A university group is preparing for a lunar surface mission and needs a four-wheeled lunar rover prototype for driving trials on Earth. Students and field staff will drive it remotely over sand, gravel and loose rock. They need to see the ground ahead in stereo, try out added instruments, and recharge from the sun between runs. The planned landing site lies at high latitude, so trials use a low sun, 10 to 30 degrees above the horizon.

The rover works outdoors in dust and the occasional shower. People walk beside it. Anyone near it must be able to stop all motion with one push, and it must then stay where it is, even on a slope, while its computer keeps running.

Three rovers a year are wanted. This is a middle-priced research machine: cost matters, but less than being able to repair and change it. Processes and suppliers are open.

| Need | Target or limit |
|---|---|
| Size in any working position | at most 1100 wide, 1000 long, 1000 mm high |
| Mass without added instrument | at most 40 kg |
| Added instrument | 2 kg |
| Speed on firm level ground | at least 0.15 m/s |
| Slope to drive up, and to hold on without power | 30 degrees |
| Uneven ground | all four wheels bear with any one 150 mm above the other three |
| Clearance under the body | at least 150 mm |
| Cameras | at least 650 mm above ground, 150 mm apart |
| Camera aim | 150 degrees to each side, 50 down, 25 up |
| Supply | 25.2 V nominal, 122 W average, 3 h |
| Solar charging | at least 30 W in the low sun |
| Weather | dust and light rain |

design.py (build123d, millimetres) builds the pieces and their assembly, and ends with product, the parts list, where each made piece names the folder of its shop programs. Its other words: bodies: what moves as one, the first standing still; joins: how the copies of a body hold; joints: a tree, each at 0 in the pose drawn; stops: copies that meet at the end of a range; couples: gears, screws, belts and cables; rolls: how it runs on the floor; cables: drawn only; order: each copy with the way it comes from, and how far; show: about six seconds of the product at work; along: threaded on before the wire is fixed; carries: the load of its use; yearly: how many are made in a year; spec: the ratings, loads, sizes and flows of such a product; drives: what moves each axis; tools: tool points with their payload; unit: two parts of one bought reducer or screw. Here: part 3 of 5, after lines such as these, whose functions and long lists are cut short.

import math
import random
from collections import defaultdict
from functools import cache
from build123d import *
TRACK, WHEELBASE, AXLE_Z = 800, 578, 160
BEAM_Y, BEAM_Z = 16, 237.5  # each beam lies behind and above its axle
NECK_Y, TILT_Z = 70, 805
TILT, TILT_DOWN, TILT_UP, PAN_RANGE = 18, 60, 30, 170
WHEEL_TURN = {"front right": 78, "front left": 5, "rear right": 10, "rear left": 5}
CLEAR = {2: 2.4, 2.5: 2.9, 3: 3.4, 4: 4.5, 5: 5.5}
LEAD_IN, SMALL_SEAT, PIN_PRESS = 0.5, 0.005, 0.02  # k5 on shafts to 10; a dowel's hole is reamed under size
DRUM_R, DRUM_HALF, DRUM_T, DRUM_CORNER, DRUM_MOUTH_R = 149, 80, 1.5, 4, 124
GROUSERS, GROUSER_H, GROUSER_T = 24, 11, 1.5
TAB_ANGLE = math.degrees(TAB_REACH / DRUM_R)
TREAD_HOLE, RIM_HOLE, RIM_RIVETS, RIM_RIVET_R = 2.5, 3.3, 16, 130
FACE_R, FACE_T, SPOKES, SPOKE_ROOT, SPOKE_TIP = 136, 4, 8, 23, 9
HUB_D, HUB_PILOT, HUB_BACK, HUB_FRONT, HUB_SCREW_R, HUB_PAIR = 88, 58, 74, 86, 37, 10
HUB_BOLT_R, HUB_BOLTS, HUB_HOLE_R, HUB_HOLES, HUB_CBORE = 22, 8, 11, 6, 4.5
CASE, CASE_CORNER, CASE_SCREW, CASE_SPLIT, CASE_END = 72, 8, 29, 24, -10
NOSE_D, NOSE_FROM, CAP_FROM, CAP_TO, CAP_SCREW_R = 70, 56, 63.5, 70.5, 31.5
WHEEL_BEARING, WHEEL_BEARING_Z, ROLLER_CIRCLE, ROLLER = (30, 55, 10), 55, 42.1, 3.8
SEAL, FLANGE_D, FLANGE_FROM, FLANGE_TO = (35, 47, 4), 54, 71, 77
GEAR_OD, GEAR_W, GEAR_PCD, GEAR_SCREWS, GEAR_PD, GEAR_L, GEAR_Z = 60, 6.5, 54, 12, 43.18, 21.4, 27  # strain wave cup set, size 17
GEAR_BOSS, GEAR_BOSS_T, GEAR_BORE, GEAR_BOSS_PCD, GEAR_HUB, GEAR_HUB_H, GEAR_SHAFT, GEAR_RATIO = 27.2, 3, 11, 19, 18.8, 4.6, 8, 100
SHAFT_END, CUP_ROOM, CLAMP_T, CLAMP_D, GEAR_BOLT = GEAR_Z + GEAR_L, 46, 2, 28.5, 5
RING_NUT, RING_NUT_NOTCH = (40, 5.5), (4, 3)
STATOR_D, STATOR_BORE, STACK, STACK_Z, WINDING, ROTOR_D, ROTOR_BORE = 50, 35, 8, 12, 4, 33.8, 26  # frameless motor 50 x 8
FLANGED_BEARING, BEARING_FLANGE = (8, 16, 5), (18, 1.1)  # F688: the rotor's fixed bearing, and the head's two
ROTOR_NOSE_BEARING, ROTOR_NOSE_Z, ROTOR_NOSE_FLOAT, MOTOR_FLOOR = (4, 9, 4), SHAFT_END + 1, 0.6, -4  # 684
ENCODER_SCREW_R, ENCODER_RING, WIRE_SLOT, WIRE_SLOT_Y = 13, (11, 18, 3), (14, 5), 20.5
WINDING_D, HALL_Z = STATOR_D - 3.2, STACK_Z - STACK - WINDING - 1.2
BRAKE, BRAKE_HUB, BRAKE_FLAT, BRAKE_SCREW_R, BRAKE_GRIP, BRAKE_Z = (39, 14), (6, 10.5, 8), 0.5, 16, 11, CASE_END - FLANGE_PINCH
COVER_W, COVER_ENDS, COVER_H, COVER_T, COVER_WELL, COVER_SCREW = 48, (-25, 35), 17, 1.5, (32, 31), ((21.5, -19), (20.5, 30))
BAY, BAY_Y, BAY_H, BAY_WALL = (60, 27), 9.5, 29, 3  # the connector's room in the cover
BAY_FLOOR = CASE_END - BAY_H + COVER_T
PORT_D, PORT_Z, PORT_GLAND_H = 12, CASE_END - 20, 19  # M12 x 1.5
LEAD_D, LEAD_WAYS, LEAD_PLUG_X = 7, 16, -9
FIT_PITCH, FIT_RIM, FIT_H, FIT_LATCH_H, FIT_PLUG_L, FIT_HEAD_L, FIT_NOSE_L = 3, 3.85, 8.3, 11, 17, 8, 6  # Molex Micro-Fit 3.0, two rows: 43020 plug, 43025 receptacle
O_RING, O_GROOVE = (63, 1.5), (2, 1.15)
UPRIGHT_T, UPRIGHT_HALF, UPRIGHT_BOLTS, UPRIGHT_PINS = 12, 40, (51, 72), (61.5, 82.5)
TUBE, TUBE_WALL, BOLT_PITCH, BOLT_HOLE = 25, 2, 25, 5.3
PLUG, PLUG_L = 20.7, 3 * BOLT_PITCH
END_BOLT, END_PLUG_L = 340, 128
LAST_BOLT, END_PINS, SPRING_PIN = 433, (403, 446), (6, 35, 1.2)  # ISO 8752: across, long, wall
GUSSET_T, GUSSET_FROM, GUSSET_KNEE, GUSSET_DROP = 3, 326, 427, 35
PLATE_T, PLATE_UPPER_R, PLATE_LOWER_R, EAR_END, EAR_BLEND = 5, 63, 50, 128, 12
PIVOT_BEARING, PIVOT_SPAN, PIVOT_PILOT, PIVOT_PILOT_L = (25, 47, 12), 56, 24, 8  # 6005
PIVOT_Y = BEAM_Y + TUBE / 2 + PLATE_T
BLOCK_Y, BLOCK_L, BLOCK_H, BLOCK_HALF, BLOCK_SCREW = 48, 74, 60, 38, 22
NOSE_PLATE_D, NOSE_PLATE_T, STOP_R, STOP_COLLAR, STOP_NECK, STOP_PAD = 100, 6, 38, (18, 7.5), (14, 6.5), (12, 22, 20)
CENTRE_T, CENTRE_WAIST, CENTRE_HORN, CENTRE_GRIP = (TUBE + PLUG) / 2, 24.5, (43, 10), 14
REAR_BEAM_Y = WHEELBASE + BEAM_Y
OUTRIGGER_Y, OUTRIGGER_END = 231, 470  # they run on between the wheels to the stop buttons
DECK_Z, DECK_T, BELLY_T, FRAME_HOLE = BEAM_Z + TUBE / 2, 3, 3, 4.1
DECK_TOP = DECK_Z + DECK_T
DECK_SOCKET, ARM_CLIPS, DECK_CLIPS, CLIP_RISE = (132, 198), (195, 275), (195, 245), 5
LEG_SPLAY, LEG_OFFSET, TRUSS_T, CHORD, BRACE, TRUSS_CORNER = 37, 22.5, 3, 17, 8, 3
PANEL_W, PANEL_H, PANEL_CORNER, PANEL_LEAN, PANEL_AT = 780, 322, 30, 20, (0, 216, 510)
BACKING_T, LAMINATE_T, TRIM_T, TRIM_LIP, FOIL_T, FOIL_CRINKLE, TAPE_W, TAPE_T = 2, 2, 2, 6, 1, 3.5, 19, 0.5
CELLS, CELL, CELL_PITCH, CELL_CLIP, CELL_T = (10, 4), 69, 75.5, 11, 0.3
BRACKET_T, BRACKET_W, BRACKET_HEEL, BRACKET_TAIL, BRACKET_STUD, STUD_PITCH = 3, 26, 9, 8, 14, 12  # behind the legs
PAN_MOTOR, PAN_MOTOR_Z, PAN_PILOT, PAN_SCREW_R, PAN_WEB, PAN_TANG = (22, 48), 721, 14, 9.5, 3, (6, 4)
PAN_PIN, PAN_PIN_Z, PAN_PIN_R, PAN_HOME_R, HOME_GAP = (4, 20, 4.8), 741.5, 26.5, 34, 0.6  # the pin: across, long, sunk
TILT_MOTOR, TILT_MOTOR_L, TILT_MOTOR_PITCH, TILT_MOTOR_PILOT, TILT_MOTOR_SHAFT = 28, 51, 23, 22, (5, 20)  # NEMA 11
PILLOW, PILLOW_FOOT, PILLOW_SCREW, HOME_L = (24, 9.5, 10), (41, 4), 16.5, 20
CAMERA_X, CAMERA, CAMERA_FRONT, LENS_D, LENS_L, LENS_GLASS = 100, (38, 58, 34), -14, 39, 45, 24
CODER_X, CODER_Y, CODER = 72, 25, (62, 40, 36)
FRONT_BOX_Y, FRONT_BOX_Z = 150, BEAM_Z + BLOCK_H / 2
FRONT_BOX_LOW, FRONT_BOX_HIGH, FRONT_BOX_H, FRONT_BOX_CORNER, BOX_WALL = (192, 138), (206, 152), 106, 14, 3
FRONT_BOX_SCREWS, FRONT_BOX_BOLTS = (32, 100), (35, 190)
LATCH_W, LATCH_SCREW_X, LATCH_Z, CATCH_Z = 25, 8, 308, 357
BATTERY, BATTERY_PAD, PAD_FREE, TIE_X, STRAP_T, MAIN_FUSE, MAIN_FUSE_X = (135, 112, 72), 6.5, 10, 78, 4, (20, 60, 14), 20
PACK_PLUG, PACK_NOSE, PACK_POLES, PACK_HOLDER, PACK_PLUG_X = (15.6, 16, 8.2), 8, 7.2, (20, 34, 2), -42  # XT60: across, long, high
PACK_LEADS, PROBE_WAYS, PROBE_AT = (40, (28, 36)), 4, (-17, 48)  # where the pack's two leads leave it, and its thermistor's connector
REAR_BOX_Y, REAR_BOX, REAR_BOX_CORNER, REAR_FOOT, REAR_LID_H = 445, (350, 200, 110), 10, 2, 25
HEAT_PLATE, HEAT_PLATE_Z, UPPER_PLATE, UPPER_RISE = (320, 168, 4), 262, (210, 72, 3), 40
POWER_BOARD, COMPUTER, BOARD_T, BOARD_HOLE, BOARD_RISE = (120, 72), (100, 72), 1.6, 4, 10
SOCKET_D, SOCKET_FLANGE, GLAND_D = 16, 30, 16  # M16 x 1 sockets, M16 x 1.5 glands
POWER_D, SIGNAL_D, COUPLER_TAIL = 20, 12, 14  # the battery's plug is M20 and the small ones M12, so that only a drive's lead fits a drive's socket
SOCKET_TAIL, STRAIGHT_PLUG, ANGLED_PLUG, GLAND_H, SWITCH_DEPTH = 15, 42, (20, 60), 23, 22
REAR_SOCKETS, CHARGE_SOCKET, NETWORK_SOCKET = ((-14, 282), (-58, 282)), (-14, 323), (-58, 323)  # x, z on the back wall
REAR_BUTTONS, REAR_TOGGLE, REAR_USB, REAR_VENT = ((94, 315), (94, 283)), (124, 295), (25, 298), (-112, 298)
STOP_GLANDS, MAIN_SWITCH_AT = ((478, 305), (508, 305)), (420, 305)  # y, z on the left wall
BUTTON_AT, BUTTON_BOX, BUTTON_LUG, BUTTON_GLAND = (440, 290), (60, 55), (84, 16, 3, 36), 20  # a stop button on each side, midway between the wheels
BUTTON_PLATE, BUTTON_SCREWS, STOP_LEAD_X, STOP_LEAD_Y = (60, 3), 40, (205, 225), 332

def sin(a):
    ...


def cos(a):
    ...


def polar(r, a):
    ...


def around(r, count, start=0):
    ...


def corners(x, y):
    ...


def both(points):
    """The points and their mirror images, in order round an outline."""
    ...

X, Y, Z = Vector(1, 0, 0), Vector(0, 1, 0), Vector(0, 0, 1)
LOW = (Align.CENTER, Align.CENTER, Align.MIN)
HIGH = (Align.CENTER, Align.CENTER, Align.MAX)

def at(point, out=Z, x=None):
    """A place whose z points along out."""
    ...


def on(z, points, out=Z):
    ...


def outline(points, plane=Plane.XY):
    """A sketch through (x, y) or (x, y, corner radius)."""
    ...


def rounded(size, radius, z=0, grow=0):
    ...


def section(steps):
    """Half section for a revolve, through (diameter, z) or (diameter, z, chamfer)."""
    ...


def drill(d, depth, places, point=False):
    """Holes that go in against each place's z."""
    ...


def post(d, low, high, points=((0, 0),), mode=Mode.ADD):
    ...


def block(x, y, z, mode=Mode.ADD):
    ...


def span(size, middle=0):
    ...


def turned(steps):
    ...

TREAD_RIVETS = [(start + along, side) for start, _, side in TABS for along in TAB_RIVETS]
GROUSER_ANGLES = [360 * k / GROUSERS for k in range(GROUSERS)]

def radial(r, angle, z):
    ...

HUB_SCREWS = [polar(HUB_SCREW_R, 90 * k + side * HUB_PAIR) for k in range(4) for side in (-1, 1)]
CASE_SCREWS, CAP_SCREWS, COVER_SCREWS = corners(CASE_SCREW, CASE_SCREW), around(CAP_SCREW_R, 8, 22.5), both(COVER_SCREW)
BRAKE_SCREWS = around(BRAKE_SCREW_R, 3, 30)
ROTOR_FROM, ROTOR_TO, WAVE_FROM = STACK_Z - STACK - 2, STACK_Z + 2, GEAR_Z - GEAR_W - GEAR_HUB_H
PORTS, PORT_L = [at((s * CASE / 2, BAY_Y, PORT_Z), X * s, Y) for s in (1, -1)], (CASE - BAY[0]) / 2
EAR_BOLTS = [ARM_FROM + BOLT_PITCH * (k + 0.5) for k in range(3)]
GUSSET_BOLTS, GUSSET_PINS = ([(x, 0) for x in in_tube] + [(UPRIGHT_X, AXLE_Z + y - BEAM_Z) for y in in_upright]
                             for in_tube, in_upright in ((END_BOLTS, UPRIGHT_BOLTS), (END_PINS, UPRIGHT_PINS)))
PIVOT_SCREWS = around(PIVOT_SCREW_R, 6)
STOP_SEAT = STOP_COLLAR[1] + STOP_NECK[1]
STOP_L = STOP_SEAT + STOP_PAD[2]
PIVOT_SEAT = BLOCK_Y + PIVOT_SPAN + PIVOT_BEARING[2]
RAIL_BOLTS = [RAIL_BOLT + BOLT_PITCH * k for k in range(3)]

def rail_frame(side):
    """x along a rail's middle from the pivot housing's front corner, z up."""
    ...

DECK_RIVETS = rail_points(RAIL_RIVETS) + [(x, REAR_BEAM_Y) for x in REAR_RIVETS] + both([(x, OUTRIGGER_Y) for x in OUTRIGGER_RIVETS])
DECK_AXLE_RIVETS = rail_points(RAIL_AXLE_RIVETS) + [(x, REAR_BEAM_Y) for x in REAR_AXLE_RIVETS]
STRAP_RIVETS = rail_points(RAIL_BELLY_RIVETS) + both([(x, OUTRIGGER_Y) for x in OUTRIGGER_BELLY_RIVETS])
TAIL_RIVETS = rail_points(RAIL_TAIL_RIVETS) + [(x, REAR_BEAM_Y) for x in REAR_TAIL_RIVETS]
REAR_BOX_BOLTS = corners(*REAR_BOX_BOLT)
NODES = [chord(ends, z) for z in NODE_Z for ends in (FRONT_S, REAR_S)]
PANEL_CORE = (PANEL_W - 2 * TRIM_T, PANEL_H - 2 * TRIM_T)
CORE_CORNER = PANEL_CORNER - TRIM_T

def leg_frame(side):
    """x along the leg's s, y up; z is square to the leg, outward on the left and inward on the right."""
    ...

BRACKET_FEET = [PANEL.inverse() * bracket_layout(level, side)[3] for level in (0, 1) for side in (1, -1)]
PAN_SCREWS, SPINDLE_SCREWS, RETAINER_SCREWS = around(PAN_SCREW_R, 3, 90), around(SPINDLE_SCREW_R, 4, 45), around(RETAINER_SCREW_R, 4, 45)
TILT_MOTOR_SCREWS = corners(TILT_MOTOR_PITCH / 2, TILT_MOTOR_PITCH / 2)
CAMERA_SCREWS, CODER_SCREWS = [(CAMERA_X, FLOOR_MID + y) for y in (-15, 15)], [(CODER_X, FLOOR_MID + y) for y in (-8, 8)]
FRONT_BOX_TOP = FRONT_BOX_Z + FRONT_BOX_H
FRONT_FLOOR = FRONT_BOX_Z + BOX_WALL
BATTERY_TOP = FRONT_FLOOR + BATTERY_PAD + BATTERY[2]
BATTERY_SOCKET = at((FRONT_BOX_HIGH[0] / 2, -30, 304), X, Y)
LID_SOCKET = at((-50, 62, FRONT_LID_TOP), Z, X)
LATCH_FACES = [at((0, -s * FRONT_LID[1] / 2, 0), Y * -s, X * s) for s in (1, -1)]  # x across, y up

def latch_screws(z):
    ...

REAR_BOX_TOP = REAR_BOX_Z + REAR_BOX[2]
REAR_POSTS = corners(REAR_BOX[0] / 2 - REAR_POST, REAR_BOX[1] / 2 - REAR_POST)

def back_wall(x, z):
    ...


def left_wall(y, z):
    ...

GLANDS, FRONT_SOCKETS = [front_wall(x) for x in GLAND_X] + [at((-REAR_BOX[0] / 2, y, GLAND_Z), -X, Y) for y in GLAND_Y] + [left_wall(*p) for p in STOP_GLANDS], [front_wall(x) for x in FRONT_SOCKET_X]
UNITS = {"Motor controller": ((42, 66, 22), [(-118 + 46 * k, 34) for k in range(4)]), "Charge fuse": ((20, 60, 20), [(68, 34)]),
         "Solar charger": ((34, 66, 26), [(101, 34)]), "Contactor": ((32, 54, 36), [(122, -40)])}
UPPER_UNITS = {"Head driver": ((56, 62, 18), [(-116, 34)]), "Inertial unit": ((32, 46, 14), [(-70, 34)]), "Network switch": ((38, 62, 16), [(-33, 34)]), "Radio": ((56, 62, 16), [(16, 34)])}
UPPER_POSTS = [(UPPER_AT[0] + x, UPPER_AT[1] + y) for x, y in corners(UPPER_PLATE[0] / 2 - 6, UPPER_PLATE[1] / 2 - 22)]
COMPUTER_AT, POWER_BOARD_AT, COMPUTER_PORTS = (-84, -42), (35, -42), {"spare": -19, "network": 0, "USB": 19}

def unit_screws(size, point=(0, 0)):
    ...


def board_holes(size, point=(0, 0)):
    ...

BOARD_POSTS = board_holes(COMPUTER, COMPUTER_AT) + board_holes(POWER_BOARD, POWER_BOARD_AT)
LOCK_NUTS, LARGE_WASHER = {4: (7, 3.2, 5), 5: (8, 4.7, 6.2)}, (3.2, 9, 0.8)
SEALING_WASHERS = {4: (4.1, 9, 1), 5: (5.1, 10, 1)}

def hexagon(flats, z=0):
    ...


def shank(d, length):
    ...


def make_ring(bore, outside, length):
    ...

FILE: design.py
# ================================================================ bought parts of the hub drive (in the wheel's z)
def make_roller_ring(inner):
    """The crossed rollers are drawn as a ridge on the inner ring"""
    (bore, outside, w), d, h = WHEEL_BEARING, ROLLER_CIRCLE, ROLLER * sin(45)
    if inner:
        return turned([(bore, 0, LEAD_IN), (d - 0.5, 0), (d - 0.5, w / 2 - h), (d, w / 2 - h), (d + 2 * h, w / 2), (d, w / 2 + h), (d - 0.5, w / 2 + h), (d - 0.5, w), (bore, w, LEAD_IN)])
    return turned([(d + 0.5, 0), (outside, 0, LEAD_IN), (outside, w, LEAD_IN), (d + 0.5, w), (d + 0.5, w / 2 + h), (d + 0.5 + 2 * h, w / 2), (d + 0.5, w / 2 - h)])


def make_circular_spline():
    with BuildPart() as ring:
        revolve(section([(GEAR_PD + 0.1, GEAR_Z), (GEAR_OD, GEAR_Z, LEAD_IN), (GEAR_OD, GEAR_Z - GEAR_W, LEAD_IN), (GEAR_PD + 0.1, GEAR_Z - GEAR_W)]), Axis.Z)
        drill(3.5, GEAR_W, on(GEAR_Z, around(GEAR_PCD / 2, GEAR_SCREWS)))
    return ring.part


def make_flexspline():
    outside, inside, boss = GEAR_PD - 0.25, GEAR_PD - 1.5, SHAFT_END - GEAR_BOSS_T
    with BuildPart() as cup:
        revolve(section([(outside, GEAR_Z - GEAR_W), (outside, SHAFT_END - 0.3, 1.5), (GEAR_BOSS, SHAFT_END - 0.3), (GEAR_BOSS, SHAFT_END), (GEAR_BORE, SHAFT_END), (GEAR_BORE, boss), (GEAR_BOSS, boss),
                         (GEAR_BOSS, SHAFT_END - 0.8), (inside, SHAFT_END - 0.8, 1.2), (inside, GEAR_Z - GEAR_W)]), Axis.Z)
        drill(CLEAR[GEAR_BOLT], GEAR_BOSS_T, on(SHAFT_END, around(GEAR_BOSS_PCD / 2, 6)))
    return cup.part


WAVE_SET_SCREWS = [radial(GEAR_HUB / 2, a, WAVE_FROM + GEAR_HUB_H / 2) for a in (0, 90)]


def make_wave_generator():
    face, balls = GEAR_Z - GEAR_W + 0.3, 0.82 * GEAR_PD
    with BuildPart() as plug:
        revolve(section([(GEAR_SHAFT, WAVE_FROM), (GEAR_HUB, WAVE_FROM), (GEAR_HUB, face), (balls - 2, face), (balls - 2, face + 2), (balls + 2, face + 2), (balls + 2, face),
                         (GEAR_PD - 1.7, face), (GEAR_PD - 1.7, GEAR_Z), (GEAR_SHAFT, GEAR_Z)]), Axis.Z)
        drill(3, GEAR_HUB / 2, WAVE_SET_SCREWS)
    return plug.part


def make_stator_stack():
    with BuildPart() as stack:
        post(STATOR_D, STACK_Z - STACK, STACK_Z)
        post(STATOR_BORE, STACK_Z - STACK, STACK_Z, mode=Mode.SUBTRACT)
        with Locations((0, 0, STACK_Z)):
            with PolarLocations(STATOR_BORE / 2, 18):
                Box(2.4, 1.2, STACK, align=HIGH, mode=Mode.SUBTRACT)
    return stack.part


def make_end_winding():
    outside, inside = WINDING_D, STATOR_BORE + 2.6
    with BuildPart() as coils:
        revolve(section([(inside, 0), (outside, 0), (outside, WINDING, 1.2), (inside, WINDING, 1.2)]), Axis.Z)
        with Locations((0, 0, WINDING)):
            with PolarLocations((outside + inside) / 4, 18):
                Box(7, 0.8, 3, align=HIGH, mode=Mode.SUBTRACT)
    return coils.part


def make_hall_board():
    with BuildPart() as board:
        add(make_ring(STATOR_BORE + 0.8, STATOR_D - 4, 1.2))
        block(span(STATOR_D), (0, STATOR_D), (0, 1.2), Mode.SUBTRACT)
    return board.part


def make_magnet_rotor():
    with BuildPart() as rotor:
        post(ROTOR_D, ROTOR_FROM, ROTOR_TO)
        post(ROTOR_BORE, ROTOR_FROM, ROTOR_TO, mode=Mode.SUBTRACT)
        with Locations((0, 0, ROTOR_FROM)):
            with PolarLocations(ROTOR_D / 2, 20):
                Box(4, 0.5, ROTOR_TO - ROTOR_FROM, align=LOW, mode=Mode.SUBTRACT)
    return rotor.part


def make_encoder_reader():
    with BuildPart() as reader:
        add(make_ring(FLANGED_BEARING[1] - 2, 2 * ENCODER_SCREW_R + 6, 1))
        block(span(5), (7.5, 11.5), (1, 2.5))
        drill(CLEAR[2], 1, on(1, around(ENCODER_SCREW_R, 2)))
    return reader.part


def make_brake_body():
    """Steel flange, armature and coil, along z from the mounting face."""
    d, length = BRAKE
    with BuildPart() as body:
        revolve(section([(13.8, 0), (d, 0), (d, 2), (d - 1, 2), (d - 1, 6.2), (d, 6.2), (d, length, LEAD_IN), (12, length), (12, 4.2), (27, 4.2), (27, 2), (13.8, 2)]), Axis.Z)
        drill(CLEAR[2.5], length, on(length, BRAKE_SCREWS))
        drill(5, length - BRAKE_GRIP, on(length, BRAKE_SCREWS))
    return body.part


def make_brake_disc():
    bore, hub, length = BRAKE_HUB
    with BuildPart() as disc:
        revolve(section([(bore, 0), (hub, 0), (hub, 2.1), (26, 2.1), (26, 4.1), (hub, 4.1), (hub, length), (bore, length)]), Axis.Z)
        block(span(4), (bore / 2 - BRAKE_FLAT + 0.02, bore / 2 + 1), (0, length))
    return disc.part


def fit_width(ways):
    return FIT_PITCH * (ways / 2 - 1) + FIT_RIM


def fit_contacts(ways):
    """y and z of each way."""
    return [(FIT_PITCH * (k - (ways / 2 - 1) / 2), z) for k in range(ways // 2) for z in span(FIT_PITCH, FIT_H / 2)]


def make_fit_plug(ways):
    """Lies on z = 0 with its mouth at x = 0; its wires leave along +x. The keyed cells of the mouth are drawn as one"""
    w = fit_width(ways)
    with BuildPart() as plug:
        block((0, FIT_PLUG_L), span(w), (0, FIT_H))
        block((0, FIT_NOSE_L + 0.2), span(w - 1.4), (0.9, FIT_H - 0.9), Mode.SUBTRACT)
        extrude(outline([(1, FIT_H), (4, FIT_H), (4, FIT_H + 1.2)], Plane.XZ), 1.5, both=True)  # the catch
        with Locations(*[(FIT_PLUG_L - 1, y, z) for y, z in fit_contacts(ways)]):
            Box(2, 2.4, 2.4, mode=Mode.SUBTRACT)
    return plug.part


def make_fit_receptacle(ways):
    """As mated with the plug; its wires leave along -x, and a thumb on the latch's tail frees it."""
    w, under = fit_width(ways), FIT_LATCH_H - 1.2
    with BuildPart() as receptacle:
        block((-FIT_HEAD_L, 0), span(w), (0, FIT_H))
        block((0, FIT_NOSE_L), span(w - 1.6), (1, FIT_H - 1))
        extrude(outline([(-FIT_HEAD_L, under), (-3, under), (-3, FIT_H), (-1.5, FIT_H), (-1.5, under), (4, under), (4, FIT_H + 0.2), (5, FIT_H + 0.2), (6, FIT_LATCH_H), (-FIT_HEAD_L, FIT_LATCH_H)],
                        Plane.XZ), 1.7, both=True)
        with Locations(*[(1 - FIT_HEAD_L, y, z) for y, z in fit_contacts(ways)]):
            Box(2, 2.4, 2.4, mode=Mode.SUBTRACT)
    return receptacle.part


def make_drive_gland():
    with BuildPart() as gland:
        revolve(section([(0, -6), (PORT_D, -6, 0.5), (PORT_D, 15), (15, 15), (15, PORT_GLAND_H, 2.5), (0, PORT_GLAND_H)]), Axis.Z)
        extrude(hexagon(15), 4)
        extrude(hexagon(15, 7), 8)
        post(LEAD_D, -6, PORT_GLAND_H, mode=Mode.SUBTRACT)
    return gland.part


def make_blanking_plug():
    with BuildPart() as plug:
        revolve(section([*shank(PORT_D, 5), (15, 0), (15, 2.5, 0.5), (0, 2.5)]), Axis.Z)
        extrude(hexagon(6, 2.5), -4, mode=Mode.SUBTRACT)
    return plug.part


# ================================================================ bought parts of the panel
LAMINATE_Z = -BACKING_T - LAMINATE_T
JUNCTION, JUNCTION_SIZE = (3 * CELL_PITCH, 151.5), (48, 6.5, 6)  # on the top margin, over a gap between two columns of cells


def make_laminate():
    with BuildPart() as laminate:
        extrude(rounded(PANEL_CORE, CORE_CORNER, LAMINATE_Z), LAMINATE_T)
    return laminate.part


def make_solar_cell():
    with BuildPart() as cell:
        Box(CELL, CELL, CELL_T, align=HIGH)
        chamfer(cell.edges().filter_by(Axis.Z), CELL_CLIP)
    return cell.part


def make_junction_box():
    with BuildPart() as box:
        extrude(rounded(JUNCTION_SIZE, 2), -JUNCTION_SIZE[2])
        fillet(box.edges().group_by(Axis.Z)[0], 1)
    return box.part


def make_edge_trim():
    with BuildPart() as trim:
        extrude(rounded((PANEL_W, PANEL_H), PANEL_CORNER, FOIL_T), LAMINATE_Z - TRIM_T - FOIL_T)
        fillet(trim.edges().group_by(Axis.Z)[0], 1.5)
        extrude(rounded(PANEL_CORE, CORE_CORNER, FOIL_T), LAMINATE_Z - FOIL_T, mode=Mode.SUBTRACT)
        extrude(rounded(PANEL_CORE, CORE_CORNER, LAMINATE_Z, TRIM_T - TRIM_LIP), -TRIM_T, mode=Mode.SUBTRACT)
    return trim.part


def make_foil_blanket():
    """Crinkled layers of metallised film, flat under the tape and cut out round the brackets."""
    crease, (nx, ny) = random.Random(1), (46, 24)
    w, h = (size - 2 * TAPE_W - 8 for size in PANEL_CORE)

    def peak(i, j):
        inside = 0 < i < nx and 0 < j < ny
        dx, dy, rise = (crease.uniform(-0.3, 0.3), crease.uniform(-0.3, 0.3), crease.uniform(0.3, FOIL_CRINKLE)) if inside else (0, 0, 0.1)
        return Vector(((i + dx) / nx - 0.5) * w, ((j + dy) / ny - 0.5) * h, FOIL_T + rise)

    grid = [[peak(i, j) for j in range(ny + 1)] for i in range(nx + 1)]
    facets = []
    for i in range(nx):
        for j in range(ny):
            a, b, c, d = grid[i][j], grid[i + 1][j], grid[i + 1][j + 1], grid[i][j + 1]
            facets += [(a, b, c), (a, c, d)] if crease.random() < 0.7 else [(a, b, d), (b, c, d)]
    sides = [[column[0] for column in grid], grid[nx], [column[ny] for column in grid][::-1], grid[0][::-1]]
    under = lambda p: Vector(p.X, p.Y, FOIL_T / 2)
    facets += [(*side, under(side[-1]), under(side[0])) for side in sides] + [[under(side[0]) for side in sides]]
    with BuildPart() as blanket:
        extrude(rounded(PANEL_CORE, CORE_CORNER), FOIL_T)
        add(Solid(Shell([Face(Wire.make_polygon(points)) for points in facets])).fix())
        with Locations(*[foot * Pos(0, (BRACKET_STUD - 2) / 2, 0) for foot in BRACKET_FEET]):
            Box(BRACKET_W + 3, BRACKET_STUD + BRACKET_TAIL + 11, 20, mode=Mode.SUBTRACT)
    return blanket.part


# ================================================================ bought parts of the head
def make_pan_motor():
    d, length = PAN_MOTOR
    with BuildPart() as motor:
        revolve(section([(0, -length), (d, -length, 1), (d, -27), (d - 1, -27), (d - 1, -26), (d, -26), (d, 0), (PAN_PILOT - 0.05, 0), (PAN_PILOT - 0.05, 2), (PAN_TANG[0] + 0.1, 2), (PAN_TANG[0] + 0.1, -4), (0, -4)]), Axis.Z)
        drill(2, 4, on(0, PAN_SCREWS))
    return motor.part


def make_pan_motor_shaft():
    with BuildPart() as shaft:
        post(PAN_TANG[0], -4, 13)
        for s in (1, -1):
            block(span(8), span(2, s * (PAN_TANG[1] / 2 + 1)), (5, 13), Mode.SUBTRACT)
    return shaft.part


def make_tilt_motor():
    with BuildPart() as motor:
        Box(TILT_MOTOR, TILT_MOTOR, TILT_MOTOR_L, align=HIGH)
        chamfer(motor.edges().filter_by(Axis.Z), 1)
        with Locations((0, 0, -9)):
            with PolarLocations(TILT_MOTOR * cos(45), 4, 45):
                Box(5, 10, TILT_MOTOR_L - 18, align=HIGH, mode=Mode.SUBTRACT)
        post(TILT_MOTOR_PILOT, 0, 2)
        post(TILT_MOTOR_SHAFT[0] + 0.1, -5, 2, mode=Mode.SUBTRACT)
        drill(2.5, 3.5, on(0, TILT_MOTOR_SCREWS))
    return motor.part


def make_tilt_motor_shaft():
    d, length = TILT_MOTOR_SHAFT
    with BuildPart() as shaft:
        revolve(section([(0, -5), (d, -5), (d, length, 0.3), (0, length)]), Axis.Z)
        block(span(d), (d / 2 - 0.5, d), (5, length), Mode.SUBTRACT)
    return shaft.part


def make_home_sensor():
    return turned([(0, 0), (5, 0, 0.3), (5, HOME_L - 3), (4, HOME_L - 3), (3.5, HOME_L), (0, HOME_L)])


def make_camera():
    """Hangs under z = 0 and looks along -y."""
    w, length, h = CAMERA
    with BuildPart() as camera:
        block(span(w), (CAMERA_FRONT, CAMERA_FRONT + length), (-h, 0))
        chamfer(camera.edges().filter_by(Axis.Y), 2)
        for s in (1, -1):  # cooling grooves
            for k in range(4):
                block(span(2, s * w / 2), (CAMERA_FRONT + 14, CAMERA_FRONT + length - 6), span(2, -h / 2 + 5 * (k - 1.5)), Mode.SUBTRACT)
        drill(25.4, 5, [at((0, CAMERA_FRONT, -h / 2), -Y)])  # C mount
        drill(3, 5, on(0, [(0, y) for _, y in CAMERA_SCREWS]))
    return camera.part


def make_lens_barrel():
    d, end = LENS_D, LENS_L
    return turned([(0, -4), (25.4, -4), (25.4, 0), (d - 8, 0), (d - 8, 6), (d - 4, 6, 0.5), (d - 4, 14, 0.5), (d - 7, 14), (d - 7, 17), (d - 3, 17, 0.5), (d - 3, 29, 0.5), (d - 6, 29), (d - 6, 32),
                   (d, 35), (d, end, 0.5), (d - 3, end), (d - 4, end - 3), (d - 10, end - 3), (LENS_GLASS, end - 6), (LENS_GLASS, end - 8), (0, end - 8)])


def make_lens_glass():
    with BuildPart() as glass:
        with BuildSketch(Plane.XZ):
            with BuildLine():
                Polyline((0, LENS_L - 3), (0, LENS_L - 8), (LENS_GLASS / 2, LENS_L - 8), (LENS_GLASS / 2, LENS_L - 6))
                TangentArc((0, LENS_L - 3), (LENS_GLASS / 2, LENS_L - 6), tangent=(1, 0))
            make_face()
        revolve(axis=Axis.Z)
    return glass.part


def make_video_coder():
    w, depth, h = CODER
    with BuildPart() as coder:
        block(span(w), span(depth, CODER_Y), (0, h))
        with Locations((0, CODER_Y, h)):
            with GridLocations(6, 0, 9, 1):
                Box(3, depth, 4, align=HIGH, mode=Mode.SUBTRACT)
        drill(3, 6, on(0, [(0, y) for _, y in CODER_SCREWS], -Z))
    return coder.part


# ================================================================ bought parts of the boxes
HOOK_Z = CATCH_Z - 7


def make_latch():
    """x across, y up, z away from the wall. Base, lever and hook are one shape, shut"""
    with BuildPart() as latch:
        block(span(LATCH_W), (LATCH_Z + 6, HOOK_Z - 5), (0, 12))
        block(span(LATCH_W - 2.4), (LATCH_Z + 6, HOOK_Z - 5), (0, 10.8), Mode.SUBTRACT)
        block(span(LATCH_W - 7), (HOOK_Z - 9, HOOK_Z - 5), (10, 12), Mode.SUBTRACT)
        block(span(LATCH_W), (LATCH_Z - 5, LATCH_Z + 24), (0, 1.2))
        with Locations(at((0, HOOK_Z - 12, 6.1), X)):
            Cylinder(1.5, LATCH_W - 1)
        block(span(14), (HOOK_Z - 12, HOOK_Z + 1.2), (5.5, 6.7))
        block(span(14), (HOOK_Z, HOOK_Z + 1.2), (2.5, 5.5))
        drill(3.2, 1.2, on(1.2, both([(LATCH_SCREW_X, LATCH_Z)])))
    return latch.part


def make_catch_plate():
    with BuildPart() as catch:
        block(span(LATCH_W), (HOOK_Z - 4, CATCH_Z + 5), (0, 1.2))
        block(span(16), (HOOK_Z - 2, HOOK_Z), (0, 5))
        drill(3.2, 1.2, on(1.2, both([(LATCH_SCREW_X, CATCH_Z)])))
    return catch.part


def make_battery():
    with BuildPart() as battery:
        Box(*BATTERY, align=LOW)
        fillet(battery.edges().filter_by(Axis.Y), 9)
    return battery.part


def pack_plug_section(grow, x):
    """Two corners are cut off, so that it mates one way only."""
    w, h, middle = PACK_PLUG[0] / 2 + grow, PACK_PLUG[2] / 2 + grow, PACK_HOLDER[2] + PACK_PLUG[2] / 2
    return outline([(-w, middle - h), (w - 2, middle - h), (w, middle - h + 2), (w, middle + h - 2), (w - 2, middle + h), (-w, middle + h)], Plane.YZ.offset(x))


PACK_MOUTH, PACK_AXIS = (PACK_PLUG[1] - PACK_NOSE) / 2, PACK_HOLDER[2] + PACK_PLUG[2] / 2


def make_pack_plug():
    """The male half in its holder; its mouth looks along +x. The pins are left off"""
    with BuildPart() as plug:
        extrude(rounded(PACK_HOLDER, 3), PACK_HOLDER[2])
        extrude(pack_plug_section(0, PACK_MOUTH), PACK_PLUG[1], dir=-X)
        extrude(pack_plug_section(-1, PACK_MOUTH), PACK_NOSE, dir=-X, mode=Mode.SUBTRACT)
        block((PACK_MOUTH, PACK_HOLDER[0]), span(PACK_PLUG[0] + 1), (0, PACK_HOLDER[2]), Mode.SUBTRACT)
        drill(CLEAR[3], PACK_HOLDER[2], on(PACK_HOLDER[2], unit_screws(PACK_HOLDER)))
    return plug.part


def make_pack_socket():
    """The female half, on the pack's leads, so that no live pin lies bare."""
    with BuildPart() as socket:
        extrude(pack_plug_section(0, PACK_MOUTH), PACK_PLUG[1] - PACK_NOSE, dir=X)
        extrude(pack_plug_section(-1, PACK_MOUTH), PACK_NOSE, dir=-X)
    return socket.part


def panel_thread(d, flange, height, tail):
    """The flange lies on the wall's face at z = 0."""
    return [(0, -tail), (d, -tail, 0.5), (d, 0), (flange, 0), (flange, height, 0.5)]


DRIVE_CONTACTS = ((1.6, around(1.8, 3)), (0.9, around(4.9, 12)))  # diameter, places
POWER_CONTACTS, SIGNAL_CONTACTS = ((2.5, around(4, 2)),), ((1.2, around(2.5, 4)),)


def make_panel_socket(coupling, contacts, tail=SOCKET_TAIL, square=False):
    """Its contacts are female, and lie sunk in the insert."""
    d = max(coupling, SOCKET_D)
    with BuildPart() as socket:
        revolve(section([*panel_thread(d, d + 6, 3, tail), (coupling, 3), (coupling, 10), (coupling - 2, 10), (coupling - 2, 3), (coupling - 4, 3), (coupling - 4, 9), (0, 9)]), Axis.Z)
        if square:
            extrude(rounded((SOCKET_FLANGE, SOCKET_FLANGE), 4), 3)
        for size, points in contacts:
            drill(size, 6, on(9, points))
    return socket.part


def plug_ring(d):
    return [(0, 10), (d, 10), (d, 3), (d + 4, 3, 0.5), (d + 4, 14, 0.5), (d + 1, 14)]


def make_socket_cap():
    return turned([*plug_ring(SIGNAL_D), (0, 14)])


def make_straight_plug(d):
    return turned([*plug_ring(d), (d + 1, 30), (14, 32), (12, STRAIGHT_PLUG), (0, STRAIGHT_PLUG)])


def make_angled_plug(d):
    """The cable leaves along +x."""
    rise, reach = ANGLED_PLUG
    with BuildPart() as plug:
        revolve(section([*plug_ring(d), (d + 1, rise + 8.5, 2), (0, rise + 8.5)]), Axis.Z)
        with Locations(at((0, 0, rise), X)):
            add(turned([(0, 0), (d - 2, 0), (d - 2, 12), (16, 12), (16, 34, 1), (13, 34), (13, 38), (16, 38, 0.5), (16, 48, 1), (11, 48), (9, reach), (0, reach)]))
    return plug.part


def make_gland():
    with BuildPart() as gland:
        revolve(section([(0, -8), (GLAND_D, -8, 0.5), (GLAND_D, 18), (19, 18), (19, GLAND_H, 3), (0, GLAND_H)]), Axis.Z)
        extrude(hexagon(19), 5.5)
        extrude(hexagon(19, 9), 9)
        post(10, -8, GLAND_H, mode=Mode.SUBTRACT)
    return gland.part


def make_stop_body():
    """The button's box, with its lid at z = 0, a lug at each end and a gland toward -x."""
    (w, h), (length, width, t, screw) = BUTTON_BOX, BUTTON_LUG
    with BuildPart() as body:
        revolve(section([(0, -3), (44, -3), (44, 1.5, 0.5), (29.5, 1.5), (29.5, 11, 1), (20.1, 11), (20.1, 6), (24, 6), (24, 3), (0, 3)]), Axis.Z)
        block(span(w), span(w), (-h, 0))
        block(span(width), span(length), (-h, t - h))
        with Locations(at((-w / 2, 0, -h / 2), -X)):
            Cylinder(GLAND_D / 2, BUTTON_GLAND, align=LOW)
        drill(CLEAR[4], t, on(t - h, [(0, y) for y in span(2 * screw)]))
    return body.part


def make_stop_head():
    with BuildPart() as head:
        revolve(section([(0, 3), (23.8, 3), (23.8, 6), (20, 6), (20, 17), (30, 19), (30, 29), (0, 29)]), Axis.Z)
        fillet(head.edges().sort_by(Axis.Z)[-1], 4)
    return head.part


def make_main_switch():
    with BuildPart() as switch:
        revolve(section([*panel_thread(SOCKET_D, 20, 1, SWITCH_DEPTH), (0, 1)]), Axis.Z)
        extrude(rounded((24, 34), 3), 3)
        extrude(outline([(-12, 3), (12, 3), (12, 9), (0, 5.5), (-12, 5.5)], Plane.YZ), 8, both=True)
    return switch.part


def make_push_button():
    return turned([*panel_thread(SOCKET_D, 19, 2, SWITCH_DEPTH), (13, 2), (13, 5, 1), (0, 5)])


def make_toggle_switch():
    with BuildPart() as switch:
        revolve(section([*panel_thread(SOCKET_D, 19, 2, SWITCH_DEPTH), (10, 2), (8, 9), (0, 9)]), Axis.Z)
        with Locations(Location((0, 0, 6), (-15, 0, 0))):
            Cone(1.5, 2.5, 18, align=LOW)
    return switch.part


def make_data_port():
    with BuildPart() as port:
        revolve(section([*panel_thread(SOCKET_D, 19, 1, SOCKET_TAIL), (0, 1)]), Axis.Z)
        extrude(rounded((20, 30), 3), 6)
        block(span(5), span(12.5), (1, 6), Mode.SUBTRACT)
    return port.part


def make_vent():
    return turned([*panel_thread(SOCKET_D, 40, 3, 8), (32, 3), (32, 5), (36, 5), (36, 10, 3), (0, 10)])


def make_module(size):
    w, length, h = size
    with BuildPart() as module:
        extrude(rounded(size, 3), 2)
        block(span(w), span(length - 18), (2, h - 5))
        with Locations((0, 0, h - 5)):
            Box(w - 4, 8, 5, align=LOW)
            with GridLocations(4, length / 2 - 4, int(w / 4), 2):
                Box(1.5, length / 2 - 16, 3, align=LOW)
        drill(CLEAR[3], 2, on(2, unit_screws(size)))
    return module.part


def make_computer():
    w, depth = COMPUTER
    with BuildPart() as computer:
        Box(w, depth, BOARD_T, align=LOW)
        drill(3.2, BOARD_T, on(BOARD_T, board_holes(COMPUTER)))
        block(span(w - 18), span(depth - 18), (-BOARD_RISE, 0))  # the processor's heat spreader, which lies with paste on the heat plate
        for y in COMPUTER_PORTS.values():
            block((-w / 2, -w / 2 + 18), span(14, y), (BOARD_T, 15))
        block((w / 2 - 14, w / 2 - 8), span(50), (BOARD_T, 10))  # header
    return computer.part


def make_cable_tie(size):
    with BuildPart() as tie:
        extrude(rounded(size, 0.2, grow=1), 3.6)
        extrude(rounded(size, 0.2), 3.6, mode=Mode.SUBTRACT)
        block((size[0] / 2 + 0.5, size[0] / 2 + 5), span(6), span(5.5, 1.8))
    return tie.part


# ================================================================ where each copy stands, and the order of assembly
# Screws in tapped metal, set screws and plain nuts take medium threadlocker; the screws inside the hub drives are class 12.9.
PLACES, BODIES, JOINS, STANDARD = defaultdict(list), defaultdict(list, chassis=[]), [], {}
KINDS = {"ISO4762": "Cap screw", "ISO7380": "Button screw", "ISO10642": "Countersunk screw", "ISO4026": "Set screw", "ISO10511": "Lock nut", "ISO4032": "Nut",
         "ISO2338": "Dowel", "TAPPING": "Tapping screw", "INSERT": "Insert", "CLINCH": "Clinch nut", "DIN6799": "E-clip"}
HOME = Location()


def standard(code):
    kind, size = code.split()
    name = f"{KINDS[kind]} {size}"
    STANDARD[name] = {"bought": code, "finish": "brass" if kind == "INSERT" else "stainless steel"}
    return name


def numbers(vector):
    return [round(v, 4) + 0 for v in vector]


def axis(place):
    return Plane(place).z_dir

class Steps:
    """What is put together in one frame, step by step."""

    def __init__(self, name, body, frame=HOME):
        self.name, self.body, self.frame, self.steps = name, body, frame, []

    def copy(self, piece, place, body=None):
        PLACES[piece].append(self.frame * place)
        name = f"{piece}-{len(PLACES[piece])}"
        BODIES[body or self.body].append(name)
        return name

    def step(self, names, way, travel):
        way = axis(self.frame * at((0, 0, 0), way))
        self.steps.append({"put": names, "from": numbers(way), "travel": travel} if self.steps else {"put": names})

    def put(self, piece, place=HOME, way=Z, travel=80, body=None):
        name = self.copy(piece, place, body)
        self.step([name], way, travel)
        return name

    def put_all(self, piece, places, travel, body=None):
        """Each copy comes in along its own z."""
        names, ways = [self.copy(piece, place, body) for place in places], defaultdict(list)
        for name, place in zip(names, places):
            ways[tuple(numbers(axis(place)))].append(name)
        for way, alike in ways.items():
            self.step(alike, way, travel)
        return names

    def put_unit(self, parts, way, travel):
        names = [self.copy(*part) for part in parts]
        self.step(names, way, travel)
        return names

    def put_group(self, group, way, travel):
        self.steps.append({"group": group.name, "steps": group.steps})
        self.step([f"@{group.name}"], way, travel)

    def fasten(self, code, places, body=None, more=4):
        length = float(code.split("x")[1]) if "x" in code else 10
        return self.put_all(standard(code), places, length + more, body)

    def bolt(self, code, places, grip, more=4):
        self.fasten(code, places, more=more)
        self.fasten(f"ISO10511 {code.split()[1].split('x')[0]}", [place * Pos(0, 0, -grip) * FLIP for place in places], more=more)

    def bearing(self, number, place, inner, outer, way, travel):
        return self.put_unit([(f"Bearing {number} inner ring", place, inner), (f"Bearing {number} outer ring", place, outer)], way, travel)

    def panel_parts(self, piece, places, wall=BOX_WALL, nut="Panel nut", travel=30):
        names = self.put_all(piece, places, travel)
        self.put_all(nut, [place * Pos(0, 0, -wall) * FLIP for place in places], travel)
        return names


def join(a, b, how):
    JOINS.append([a, b, how])


FLIP = Rot(180, 0, 0)
NECK = Pos(0, NECK_Y, 0)
YOKE = Pos(0, NECK_Y, TILT_Z)
HEAD = YOKE * Rot(TILT, 0, 0)
PAN_SENSOR = Pos(PAN_HOME_R, 0, PAN_PIN_Z + PAN_PIN[0] / 2 + HOME_GAP)  # passes over the neck's pin at 90 degrees
FRONT_BOX, REAR_BOX_AT = Pos(0, FRONT_BOX_Y, 0), Pos(0, REAR_BOX_Y, 0)
FUSE_AT, PACK_PLUG_AT = (Pos(x, 0, STRAP_T) * Rot(0, 0, 90) for x in (MAIN_FUSE_X, PACK_PLUG_X))
PACK_TOP = FRONT_BOX * Pos(0, 0, BATTERY_TOP)
# name: side, the body that carries it, and its frame (z outward, y up)
WHEELS = {f"{end} {hand}": (side, body, at((side * TRACK / 2, y, AXLE_Z), X * side, Y * side))
          for end, body, y in (("front", "beam", 0), ("rear", "chassis", WHEELBASE)) for hand, side in (("left", 1), ("right", -1))}
LEG_T = TUBE + 2 * TRUSS_T
LEG_BOLTS = {side: [leg_frame(side) * at((*node, side * LEG_T / 2), Z * side) for node in NODES] for side in (1, -1)}  # the heads lie outside
TYRES, HANDS = {}, {1: "left", -1: "right"}
REAR_LEAD_Y = REAR_BOX_Y + REAR_BOX[1] / 2 + ANGLED_PLUG[0]
STOP_BUTTONS = {side: at((side * BUTTON_AT[0], BUTTON_AT[1], DECK_Z + BUTTON_PLATE[1] + BUTTON_BOX[1]), Z, X * side) for side in (1, -1)}
STOP_CLIPS = [at((x, STOP_LEAD_Y, DECK_TOP), Z, X) for x in (-180, 0, 150)] + [at((x, 400, DECK_TOP), Z, Y) for x in STOP_LEAD_X]
rover = Steps("rover", "chassis")


def build_frame():
    rover.put("Pivot housing", Pos(0, BLOCK_Y, BEAM_Z))
    for hand, side in (("Left", 1), ("Right", -1)):
        member = Steps(f"{hand} rail", "chassis", rail_frame(side))
        member.put(f"{hand} rail")
        member.put("Rail plug", Pos(RAIL_BOLTS[1], 0, 0), -X, PLUG_L + 5)
        rover.put_group(member, X * side, 40)
        rover.fasten("ISO7380 M5x35", [rail_frame(side) * at((d, -side * TUBE / 2, 0), Y * -side) for d in RAIL_BOLTS])
    rover.put("Deck", Pos(0, 0, DECK_Z), Z, 30)
    rover.put("Rear beam", Pos(0, REAR_BEAM_Y, BEAM_Z), Y, 40)
    for hand in ("Left", "Right"):
        rover.put(f"{hand} outrigger", Pos(0, OUTRIGGER_Y, BEAM_Z), -Z, 40)
    rover.put_all("Frame rivet", on(DECK_TOP, DECK_RIVETS), 15)
    rover.put_all("Axle rivet", on(DECK_TOP, DECK_AXLE_RIVETS), 15)
    belly = DECK_Z - TUBE - BELLY_T
    for piece, kind, points in (("Belly strap", "Frame rivet", STRAP_RIVETS), ("Tail plate", "Axle rivet", TAIL_RIVETS)):
        plate = rover.put(piece, Pos(0, 0, belly), -Z, 30)
        for rivet in rover.put_all(kind, on(belly, points, -Z), 15):
            join(rivet, plate, "stake")  # the rivet is upset inside the tube, and draws its head onto the plate
    for clip in rover.put_all("Cable clip", [at((*p, DECK_TOP), Z, X) for p in both([(x, REAR_LEAD_Y) for x in DECK_CLIPS])] + STOP_CLIPS, 10):
        join(clip, "Deck-1", "glue")
    rover.panel_parts("Deck coupler", DECK_PLUGS, DECK_T)


def build_pivot():
    along = lambda y: at((0, y, BEAM_Z), Y, X)
    rear = rover.bearing(6005, along(BLOCK_Y + PIVOT_SPAN), "beam", "chassis", -Y, BLOCK_L + 5)
    rover.put("Pivot outer spacer", along(BLOCK_Y + PIVOT_BEARING[2]), -Y, BLOCK_L)
    rover.put("Pivot inner spacer", along(BLOCK_Y + PIVOT_BEARING[2]), -Y, BLOCK_L, "beam")
    front = rover.bearing(6005, along(BLOCK_Y), "beam", "chassis", -Y, 20)
    nose = at((0, BLOCK_Y, BEAM_Z), -Y, X)
    rover.put("Nose plate", nose, -Y, 20)
    rover.fasten("ISO7380 M4x12", [nose * p for p in on(NOSE_PLATE_T, corners(BLOCK_SCREW, BLOCK_SCREW))])
    stops = [nose * p for p in on(NOSE_PLATE_T, around(STOP_R, 2, 90))]
    posts = rover.put_all("Stop post", stops, 20)
    rover.fasten("ISO7380 M5x40", [p * Pos(0, 0, STOP_L) for p in stops])
    rover.body = "beam"
    shaft = rover.put("Pivot shaft", along(0), -Y, 100)  # pressed in alone, against a sleeve on the rear bearing's inner ring
    for ring, _ in (front, rear):
        join(ring, shaft, "press")
    rover.put("Pivot locknut", along(PIVOT_SEAT), Y, 25)
    ears = both([(x, 0) for x in EAR_BOLTS])
    back = Steps("rear pivot plate", "beam", at((0, PIVOT_Y, BEAM_Z), -Y, X))
    plate = back.put("Rear pivot plate")
    for nut in back.fasten("CLINCH M5", on(0, ears, -Z)):
        join(nut, plate, "press")
    rover.put_group(back, -Y, 35)
    centre = along(PIVOT_Y - PLATE_T - CENTRE_T)
    rover.put("Centre block", centre, -Y, 30)
    rover.fasten("ISO4762 M5x25", [centre * p for p in on(CENTRE_T - CENTRE_GRIP, PIVOT_SCREWS, -Z)])
    for pad, pin in zip(rover.put_all("Stop pad", [p * Pos(0, 0, STOP_SEAT) for p in stops], 30, "chassis"), posts):
        join(pad, pin, "press")
    for side in (1, -1):
        arm = rover.put("Front arm", Pos(0, BEAM_Y, BEAM_Z) * Rot(0, 0, 90 - 90 * side), X * side, PLUG_L + 5)
        for clip in rover.put_all("Cable clip", [at((side * x, BEAM_Y + TUBE / 2, BEAM_Z), Y, X) for x in ARM_CLIPS], 10):
            join(clip, arm, "glue")
    face = at((0, BEAM_Y - TUBE / 2, BEAM_Z), -Y, X)
    rover.put("Front pivot plate", face, -Y, 30)
    rover.fasten("ISO7380 M5x40", [face * p for p in on(PLATE_T, ears)])


def build_beam_ends():
    for side, rover.body, wheel in WHEELS.values():
        middle = wheel * Pos(side * BEAM_Y, BEAM_Z - AXLE_Z, -TRACK / 2) * at((0, 0, 0), Y, Z)  # x outward along the beam, z up
        plug = rover.put("Beam plug", middle, axis(wheel), END_PLUG_L + 5)
        front = middle * Pos(0, -side * (TUBE + GUSSET_T) / 2, 0)
        rover.put("Gusset", front * at((0, GUSSET_T / 2, 0), -Y, X), -Y, 20)
        upright = rover.put("Upright", wheel * (Pos(0, 0, NOSE_FROM) if side > 0 else Pos(0, 0, NOSE_FROM + UPRIGHT_T) * Rot(0, 180, 0)), Y, 40)
        rover.put("Gusset", front * at((0, side * (TUBE + GUSSET_T) + GUSSET_T / 2, 0), -Y, X), Y, 20)
        rover.bolt("ISO7380 M5x40", [front * at((x, -side * GUSSET_T / 2, z), Y * -side) for x, z in GUSSET_BOLTS], TUBE + 2 * GUSSET_T)
        pins = rover.put_all("Spring pin", [middle * at((x, -side * SPRING_PIN[1] / 2, z), Y * -side, Z) for x, z in GUSSET_PINS], SPRING_PIN[1] + 4)  # their slots point up
        for pin, seat in zip(pins, [plug] * len(END_PINS) + [upright] * len(UPRIGHT_PINS)):
            join(pin, seat, "press")


def motor_frame(name):
    """The motor's wire slot and the cover's bay point forward."""
    side, _, frame = WHEELS[name]
    return frame * Rot(0, 0, 90 * side)


def lead_plug(side):
    return at((side * LEAD_PLUG_X, BAY_Y, BAY_FLOOR), Z, X * side)


def build_drive(name):
    side, body, frame = WHEELS[name]
    wheel, rotor, turn = f"{name} wheel", f"{name} rotor", Rot(0, 0, WHEEL_TURN[name])
    up = lambda z: Pos(0, 0, z)
    cap = Steps(f"{name} cap", body, frame)
    lid = cap.put("Bearing cap")
    join(cap.put("Shaft seal", up(CAP_TO - SEAL[2]), Z, 10), lid, "press")
    output = Steps(f"{name} output", wheel, frame)
    output.put("Output shaft", turn)
    output.put_group(cap, -Z, 30)
    output.put_unit([("Roller bearing inner ring", up(WHEEL_BEARING_Z)), ("Roller bearing outer ring", up(WHEEL_BEARING_Z), body)], -Z, 25)
    output.put("Output locknut", turn * up(WHEEL_BEARING_Z - RING_NUT[1]), -Z, 15)

    drive = Steps(f"{name} drive", body, frame)
    drive.put("Drive housing")
    drive.put_group(output, Z, 25)
    drive.fasten("ISO7380 M3x12", on(CAP_TO, CAP_SCREWS))
    drive.put("Flexspline", turn, -Z, 30, wheel)
    clamp = SHAFT_END - GEAR_BOSS_T - CLAMP_T
    drive.put("Clamp ring", turn * up(clamp), -Z, 30, wheel)
    drive.put_all(standard(f"ISO4762 M{GEAR_BOLT}x12"), [turn * p for p in on(clamp, around(GEAR_BOSS_PCD / 2, 6), -Z)], 40, wheel)
    drive.put("Circular spline", HOME, -Z, 15)
    drive.fasten("ISO4762 M3x12", on(GEAR_Z - GEAR_W, around(GEAR_PCD / 2, GEAR_SCREWS), -Z))

    spindle = Steps(rotor, rotor, motor_frame(name))
    axle = spindle.put("Rotor shaft")
    spindle.put("Wave generator", HOME, Z, 45)
    spindle.put(standard("DIN6799 6"), up(GEAR_Z), -X, 12)
    spindle.fasten("ISO4026 M3x4", [place * up((GEAR_SHAFT - GEAR_HUB) / 2 + 4) for place in WAVE_SET_SCREWS])
    nose = spindle.bearing(684, up(ROTOR_NOSE_Z), rotor, wheel, Z, 10)
    join(spindle.put("Magnet rotor", HOME, -Z, 35), axle, "glue")
    join(spindle.put("Encoder ring", up(ROTOR_FROM - ENCODER_RING[2]), -Z, 25), axle, "glue")

    motor = Steps(f"{name} motor", body, spindle.frame)
    case = motor.put("Motor housing")
    motor.put("Encoder reader", up(MOTOR_FLOOR), Z, 35)
    motor.put_all(standard("ISO4762 M2x6"), on(MOTOR_FLOOR + 1, around(ENCODER_SCREW_R, 2)), 35)
    stack, *_ = motor.put_unit([("Stator stack", HOME), ("End winding", up(STACK_Z)), ("End winding", up(STACK_Z - STACK) * FLIP), ("Hall board", up(HALL_Z))], Z, 30)
    join(stack, case, "glue")
    tail = motor.bearing("F688", up(BRAKE_Z + FLANGED_BEARING[2]) * FLIP, rotor, body, -Z, 10)
    motor.put_group(spindle, Z, 45)  # pressed against a sleeve on the fixed bearing's inner ring, which is still open from behind
    for ring, _ in (nose, tail):
        join(ring, axle, "press")
    brake = up(BRAKE_Z) * Rot(0, 180, 0)
    motor.put_unit([("Brake body", brake), ("Brake disc", brake, rotor)], -Z, 15)
    motor.fasten("ISO4762 M2.5x16", [brake * p for p in on(BRAKE_GRIP, BRAKE_SCREWS)])
    motor.put_all("Large washer M3", [brake * up(BRAKE_HUB[2])], 12, rotor)
    motor.fasten("ISO4762 M3x6", [brake * up(BRAKE_HUB[2] + LARGE_WASHER[2])], rotor, 10)  # the brake's hub sits on a flat, so no torque reaches this screw
    motor.put("O-ring", up(CASE_SPLIT - O_GROOVE[1] / 2), Z, 35)
    drive.put_group(motor, -Z, 45)
    drive.fasten("ISO4762 M4x40", on(CASE_END + 4, CASE_SCREWS, -Z))

    cover = Steps(f"{name} cover", body, motor.frame)
    shell = cover.put("Brake cover")
    port, spare = PORTS[::side]
    cover.put_all("Drive gland", [port], 10)
    cover.put_all("Blanking plug", [spare], 10)
    connector, _ = cover.put_unit([("Lead connector", lead_plug(side)), ("Motor plug", lead_plug(side))], Z, BAY_H + 2)  # the motor's half is plugged in with the cover held off
    join(connector, shell, "glue")
    drive.put_group(cover, -Z, 20)
    drive.fasten("ISO7380 M3x25", [Rot(0, 0, 90 * side) * p for p in on(CASE_END - COVER_H, COVER_SCREWS, -Z)])

    rover.body = body
    rover.put_group(drive, -axis(frame), 25)
    rover.fasten("ISO7380 M5x20", [frame * p for p in on(NOSE_FROM + UPRIGHT_T, CASE_SCREWS)])


def build_wheel(name):
    frame = WHEELS[name][2] * Rot(0, 0, WHEEL_TURN[name])
    wheel = Steps(f"{name} wheel", f"{name} wheel", frame)
    wheel.put("Outer drum", Pos(0, 0, DRUM_HALF) * FLIP)
    wheel.put("Spoked face", Pos(0, 0, DRUM_HALF), Z, 20)
    wheel.put_all("Rim rivet", on(DRUM_HALF + FACE_T, around(RIM_RIVET_R, RIM_RIVETS)), 15)
    wheel.put("Hub", HOME, -Z, 100)
    wheel.fasten("ISO7380 M4x10", on(DRUM_HALF + FACE_T, HUB_SCREWS))
    wheel.put("Inner drum", Pos(0, 0, -DRUM_HALF), -Z, 20)
    TYRES[name] = [wheel.put("Grouser", at((*polar(DRUM_R, a), 0), (-sin(a), cos(a), 0), Z), (*polar(1, a), 0), 20) for a in GROUSER_ANGLES]
    wheel.put_all("Tread rivet", [radial(DRUM_R + GROUSER_T, a + half * side * TAB_ANGLE, half * z) for a in GROUSER_ANGLES for half in (1, -1) for z, side in TREAD_RIVETS], 12)
    rover.put_group(wheel, axis(frame), 2 * DRUM_HALF + 10)
    rover.fasten("ISO4762 M4x10", [frame * p for p in on(HUB_FRONT - HUB_CBORE, around(HUB_BOLT_R, HUB_BOLTS))], wheel.body)


def build_front_box():
    box = Steps("front box", "chassis", FRONT_BOX)
    shell = box.put("Front box")
    for insert in box.put_all(standard("INSERT M4x8"), on(BATTERY_TOP, both([(TIE_X, 0)])), 12):
        join(insert, shell, "press")
    box.panel_parts("Battery socket", [BATTERY_SOCKET], nut="Battery socket nut")
    join(box.put("Lid gasket", Pos(0, 0, FRONT_BOX_TOP), Z, 10), shell, "glue")
    rover.put_all("Box spacer", on(DECK_TOP, both([FRONT_BOX_BOLTS])), 20)
    rover.put_group(box, Z, 30)
    for d, point in ((4, FRONT_BOX_SCREWS), (5, FRONT_BOX_BOLTS)):
        rover.put_all(f"Sealing washer M{d}", on(FRONT_FLOOR, both([point])), 10)
    seat = FRONT_FLOOR + SEALING_WASHERS[4][2]
    rover.fasten("ISO7380 M4x12", on(seat, both([FRONT_BOX_SCREWS])))
    rover.bolt("ISO7380 M5x30", on(seat, both([FRONT_BOX_BOLTS])), seat - DECK_Z, FRONT_BOX_H)
    join(rover.put("Battery pad", FRONT_BOX * Pos(0, 0, FRONT_FLOOR), Z, FRONT_BOX_H), shell, "glue")
    pack = rover.put("Battery", FRONT_BOX * Pos(0, 0, BATTERY_TOP - BATTERY[2]), Z, FRONT_BOX_H)
    strap = Steps("strap", "chassis", PACK_TOP)
    strap.put("Battery strap")
    strap.put("Main fuse", FUSE_AT, Z, 20)
    plug = strap.put("Pack plug", PACK_PLUG_AT, Z, 20)
    strap.fasten("ISO4762 M3x5", [FUSE_AT * p for p in on(2, unit_screws(MAIN_FUSE))] + [PACK_PLUG_AT * p for p in on(PACK_HOLDER[2], unit_screws(PACK_HOLDER))])
    rover.put_group(strap, Z, 40)
    rover.fasten("ISO7380 M4x10", on(BATTERY_TOP + STRAP_T, both([(TIE_X, FRONT_BOX_Y)])))
    join(rover.put("Pack socket", PACK_TOP * PACK_PLUG_AT, Y, PACK_NOSE + 8), plug, "press")  # held by its sprung contacts
    probe, _ = rover.put_unit([(piece, PACK_TOP * Pos(*PROBE_AT)) for piece in ("Thermistor connector", "Thermistor plug")], Z, 30)  # the lid's half is plugged in with the lid held off
    join(probe, pack, "glue")
    lid = Steps("front lid", "chassis", FRONT_BOX)
    lid.put("Front lid")
    lid.panel_parts("Signal socket", [LID_SOCKET], travel=40)
    lid.put_all("Catch plate", LATCH_FACES, 10)
    lid.fasten("TAPPING 2.9x9.5", [p * Pos(0, 0, 1.2) for p in latch_screws(CATCH_Z)])
    rover.put_group(lid, Z, 40)
    rover.put_all("Draw latch", [FRONT_BOX * face for face in LATCH_FACES], 12)
    rover.fasten("TAPPING 2.9x9.5", [FRONT_BOX * p * Pos(0, 0, 1.2) for p in latch_screws(LATCH_Z)])


def build_rear_box():
    plate = Steps("electronics", "chassis", REAR_BOX_AT * Pos(0, 0, HEAT_PLATE_TOP))
    plate.put("Heat plate", Pos(0, 0, -HEAT_PLATE[2]))

    def mount(group, units, z):
        for piece, (size, points) in units.items():
            group.put_all(piece, on(z, points), 40)
            group.fasten("ISO4762 M3x6", on(z + 2, [p for point in points for p in unit_screws(size, point)]))

    mount(plate, UNITS, 0)
    plate.put_all("Board standoff", on(0, BOARD_POSTS), 10)
    plate.put("Computer", Pos(*COMPUTER_AT, BOARD_RISE), Z, 40)
    plate.put("Power board", Pos(*POWER_BOARD_AT, BOARD_RISE), Z, 40)
    plate.fasten("ISO4762 M3x6", on(BOARD_RISE + BOARD_T, BOARD_POSTS))
    plate.put_all("Plate standoff", on(0, UPPER_POSTS), 30)
    upper = Steps("upper plate", "chassis", plate.frame * Pos(0, 0, UPPER_RISE + UPPER_PLATE[2]))
    upper.put("Upper plate", Pos(0, 0, -UPPER_PLATE[2]))
    mount(upper, UPPER_UNITS, 0)

    box = Steps("rear box", "chassis", REAR_BOX_AT)
    shell = box.put("Rear box")
    for insert in box.fasten("INSERT M4x8", on(REAR_BOX_TOP, REAR_POSTS)):
        join(insert, shell, "press")
    for stud in box.put_all("Heat post", on(DECK_TOP, REAR_BOX_BOLTS), 20):
        join(stud, shell, "glue")
    box.put_group(plate, Z, REAR_BOX[2])
    box.panel_parts("Cable gland", GLANDS, nut="Gland nut", travel=12)
    box.panel_parts("Vent", [back_wall(*REAR_VENT)], nut="Gland nut", travel=12)
    box.panel_parts("Panel socket", FRONT_SOCKETS + [back_wall(*p) for p in REAR_SOCKETS], travel=17)
    for piece, point in (("Charge socket", CHARGE_SOCKET), ("Network socket", NETWORK_SOCKET)):
        box.panel_parts(piece, [back_wall(*point)], travel=17)
    for piece, point in (("Red button", REAR_BUTTONS[0]), ("Black button", REAR_BUTTONS[1]), ("Toggle switch", REAR_TOGGLE), ("Data port", REAR_USB)):
        box.panel_parts(piece, [back_wall(*point)], travel=SWITCH_DEPTH + 1)
    box.panel_parts("Main switch", [left_wall(*MAIN_SWITCH_AT)], travel=SWITCH_DEPTH + 1)
    rover.put_group(box, Z, 30)
    rover.bolt("ISO4762 M5x25", [REAR_BOX_AT * p for p in on(HEAT_PLATE_TOP, REAR_BOX_BOLTS)], HEAT_PLATE_TOP - DECK_Z, REAR_BOX[2])
    rover.put_group(upper, Z, 70)
    rover.fasten("ISO4762 M3x8", [upper.frame * p for p in on(0, UPPER_POSTS)], more=70)
    join(rover.put("Rear gasket", REAR_BOX_AT * Pos(0, 0, REAR_BOX_TOP), Z, 10), shell, "glue")
    rover.put("Rear lid", REAR_BOX_AT, Z, 20)
    rover.put_all(standard("ISO4762 M4x16"), [REAR_BOX_AT * p for p in on(REAR_BOX_TOP + 8, REAR_POSTS)], 40)
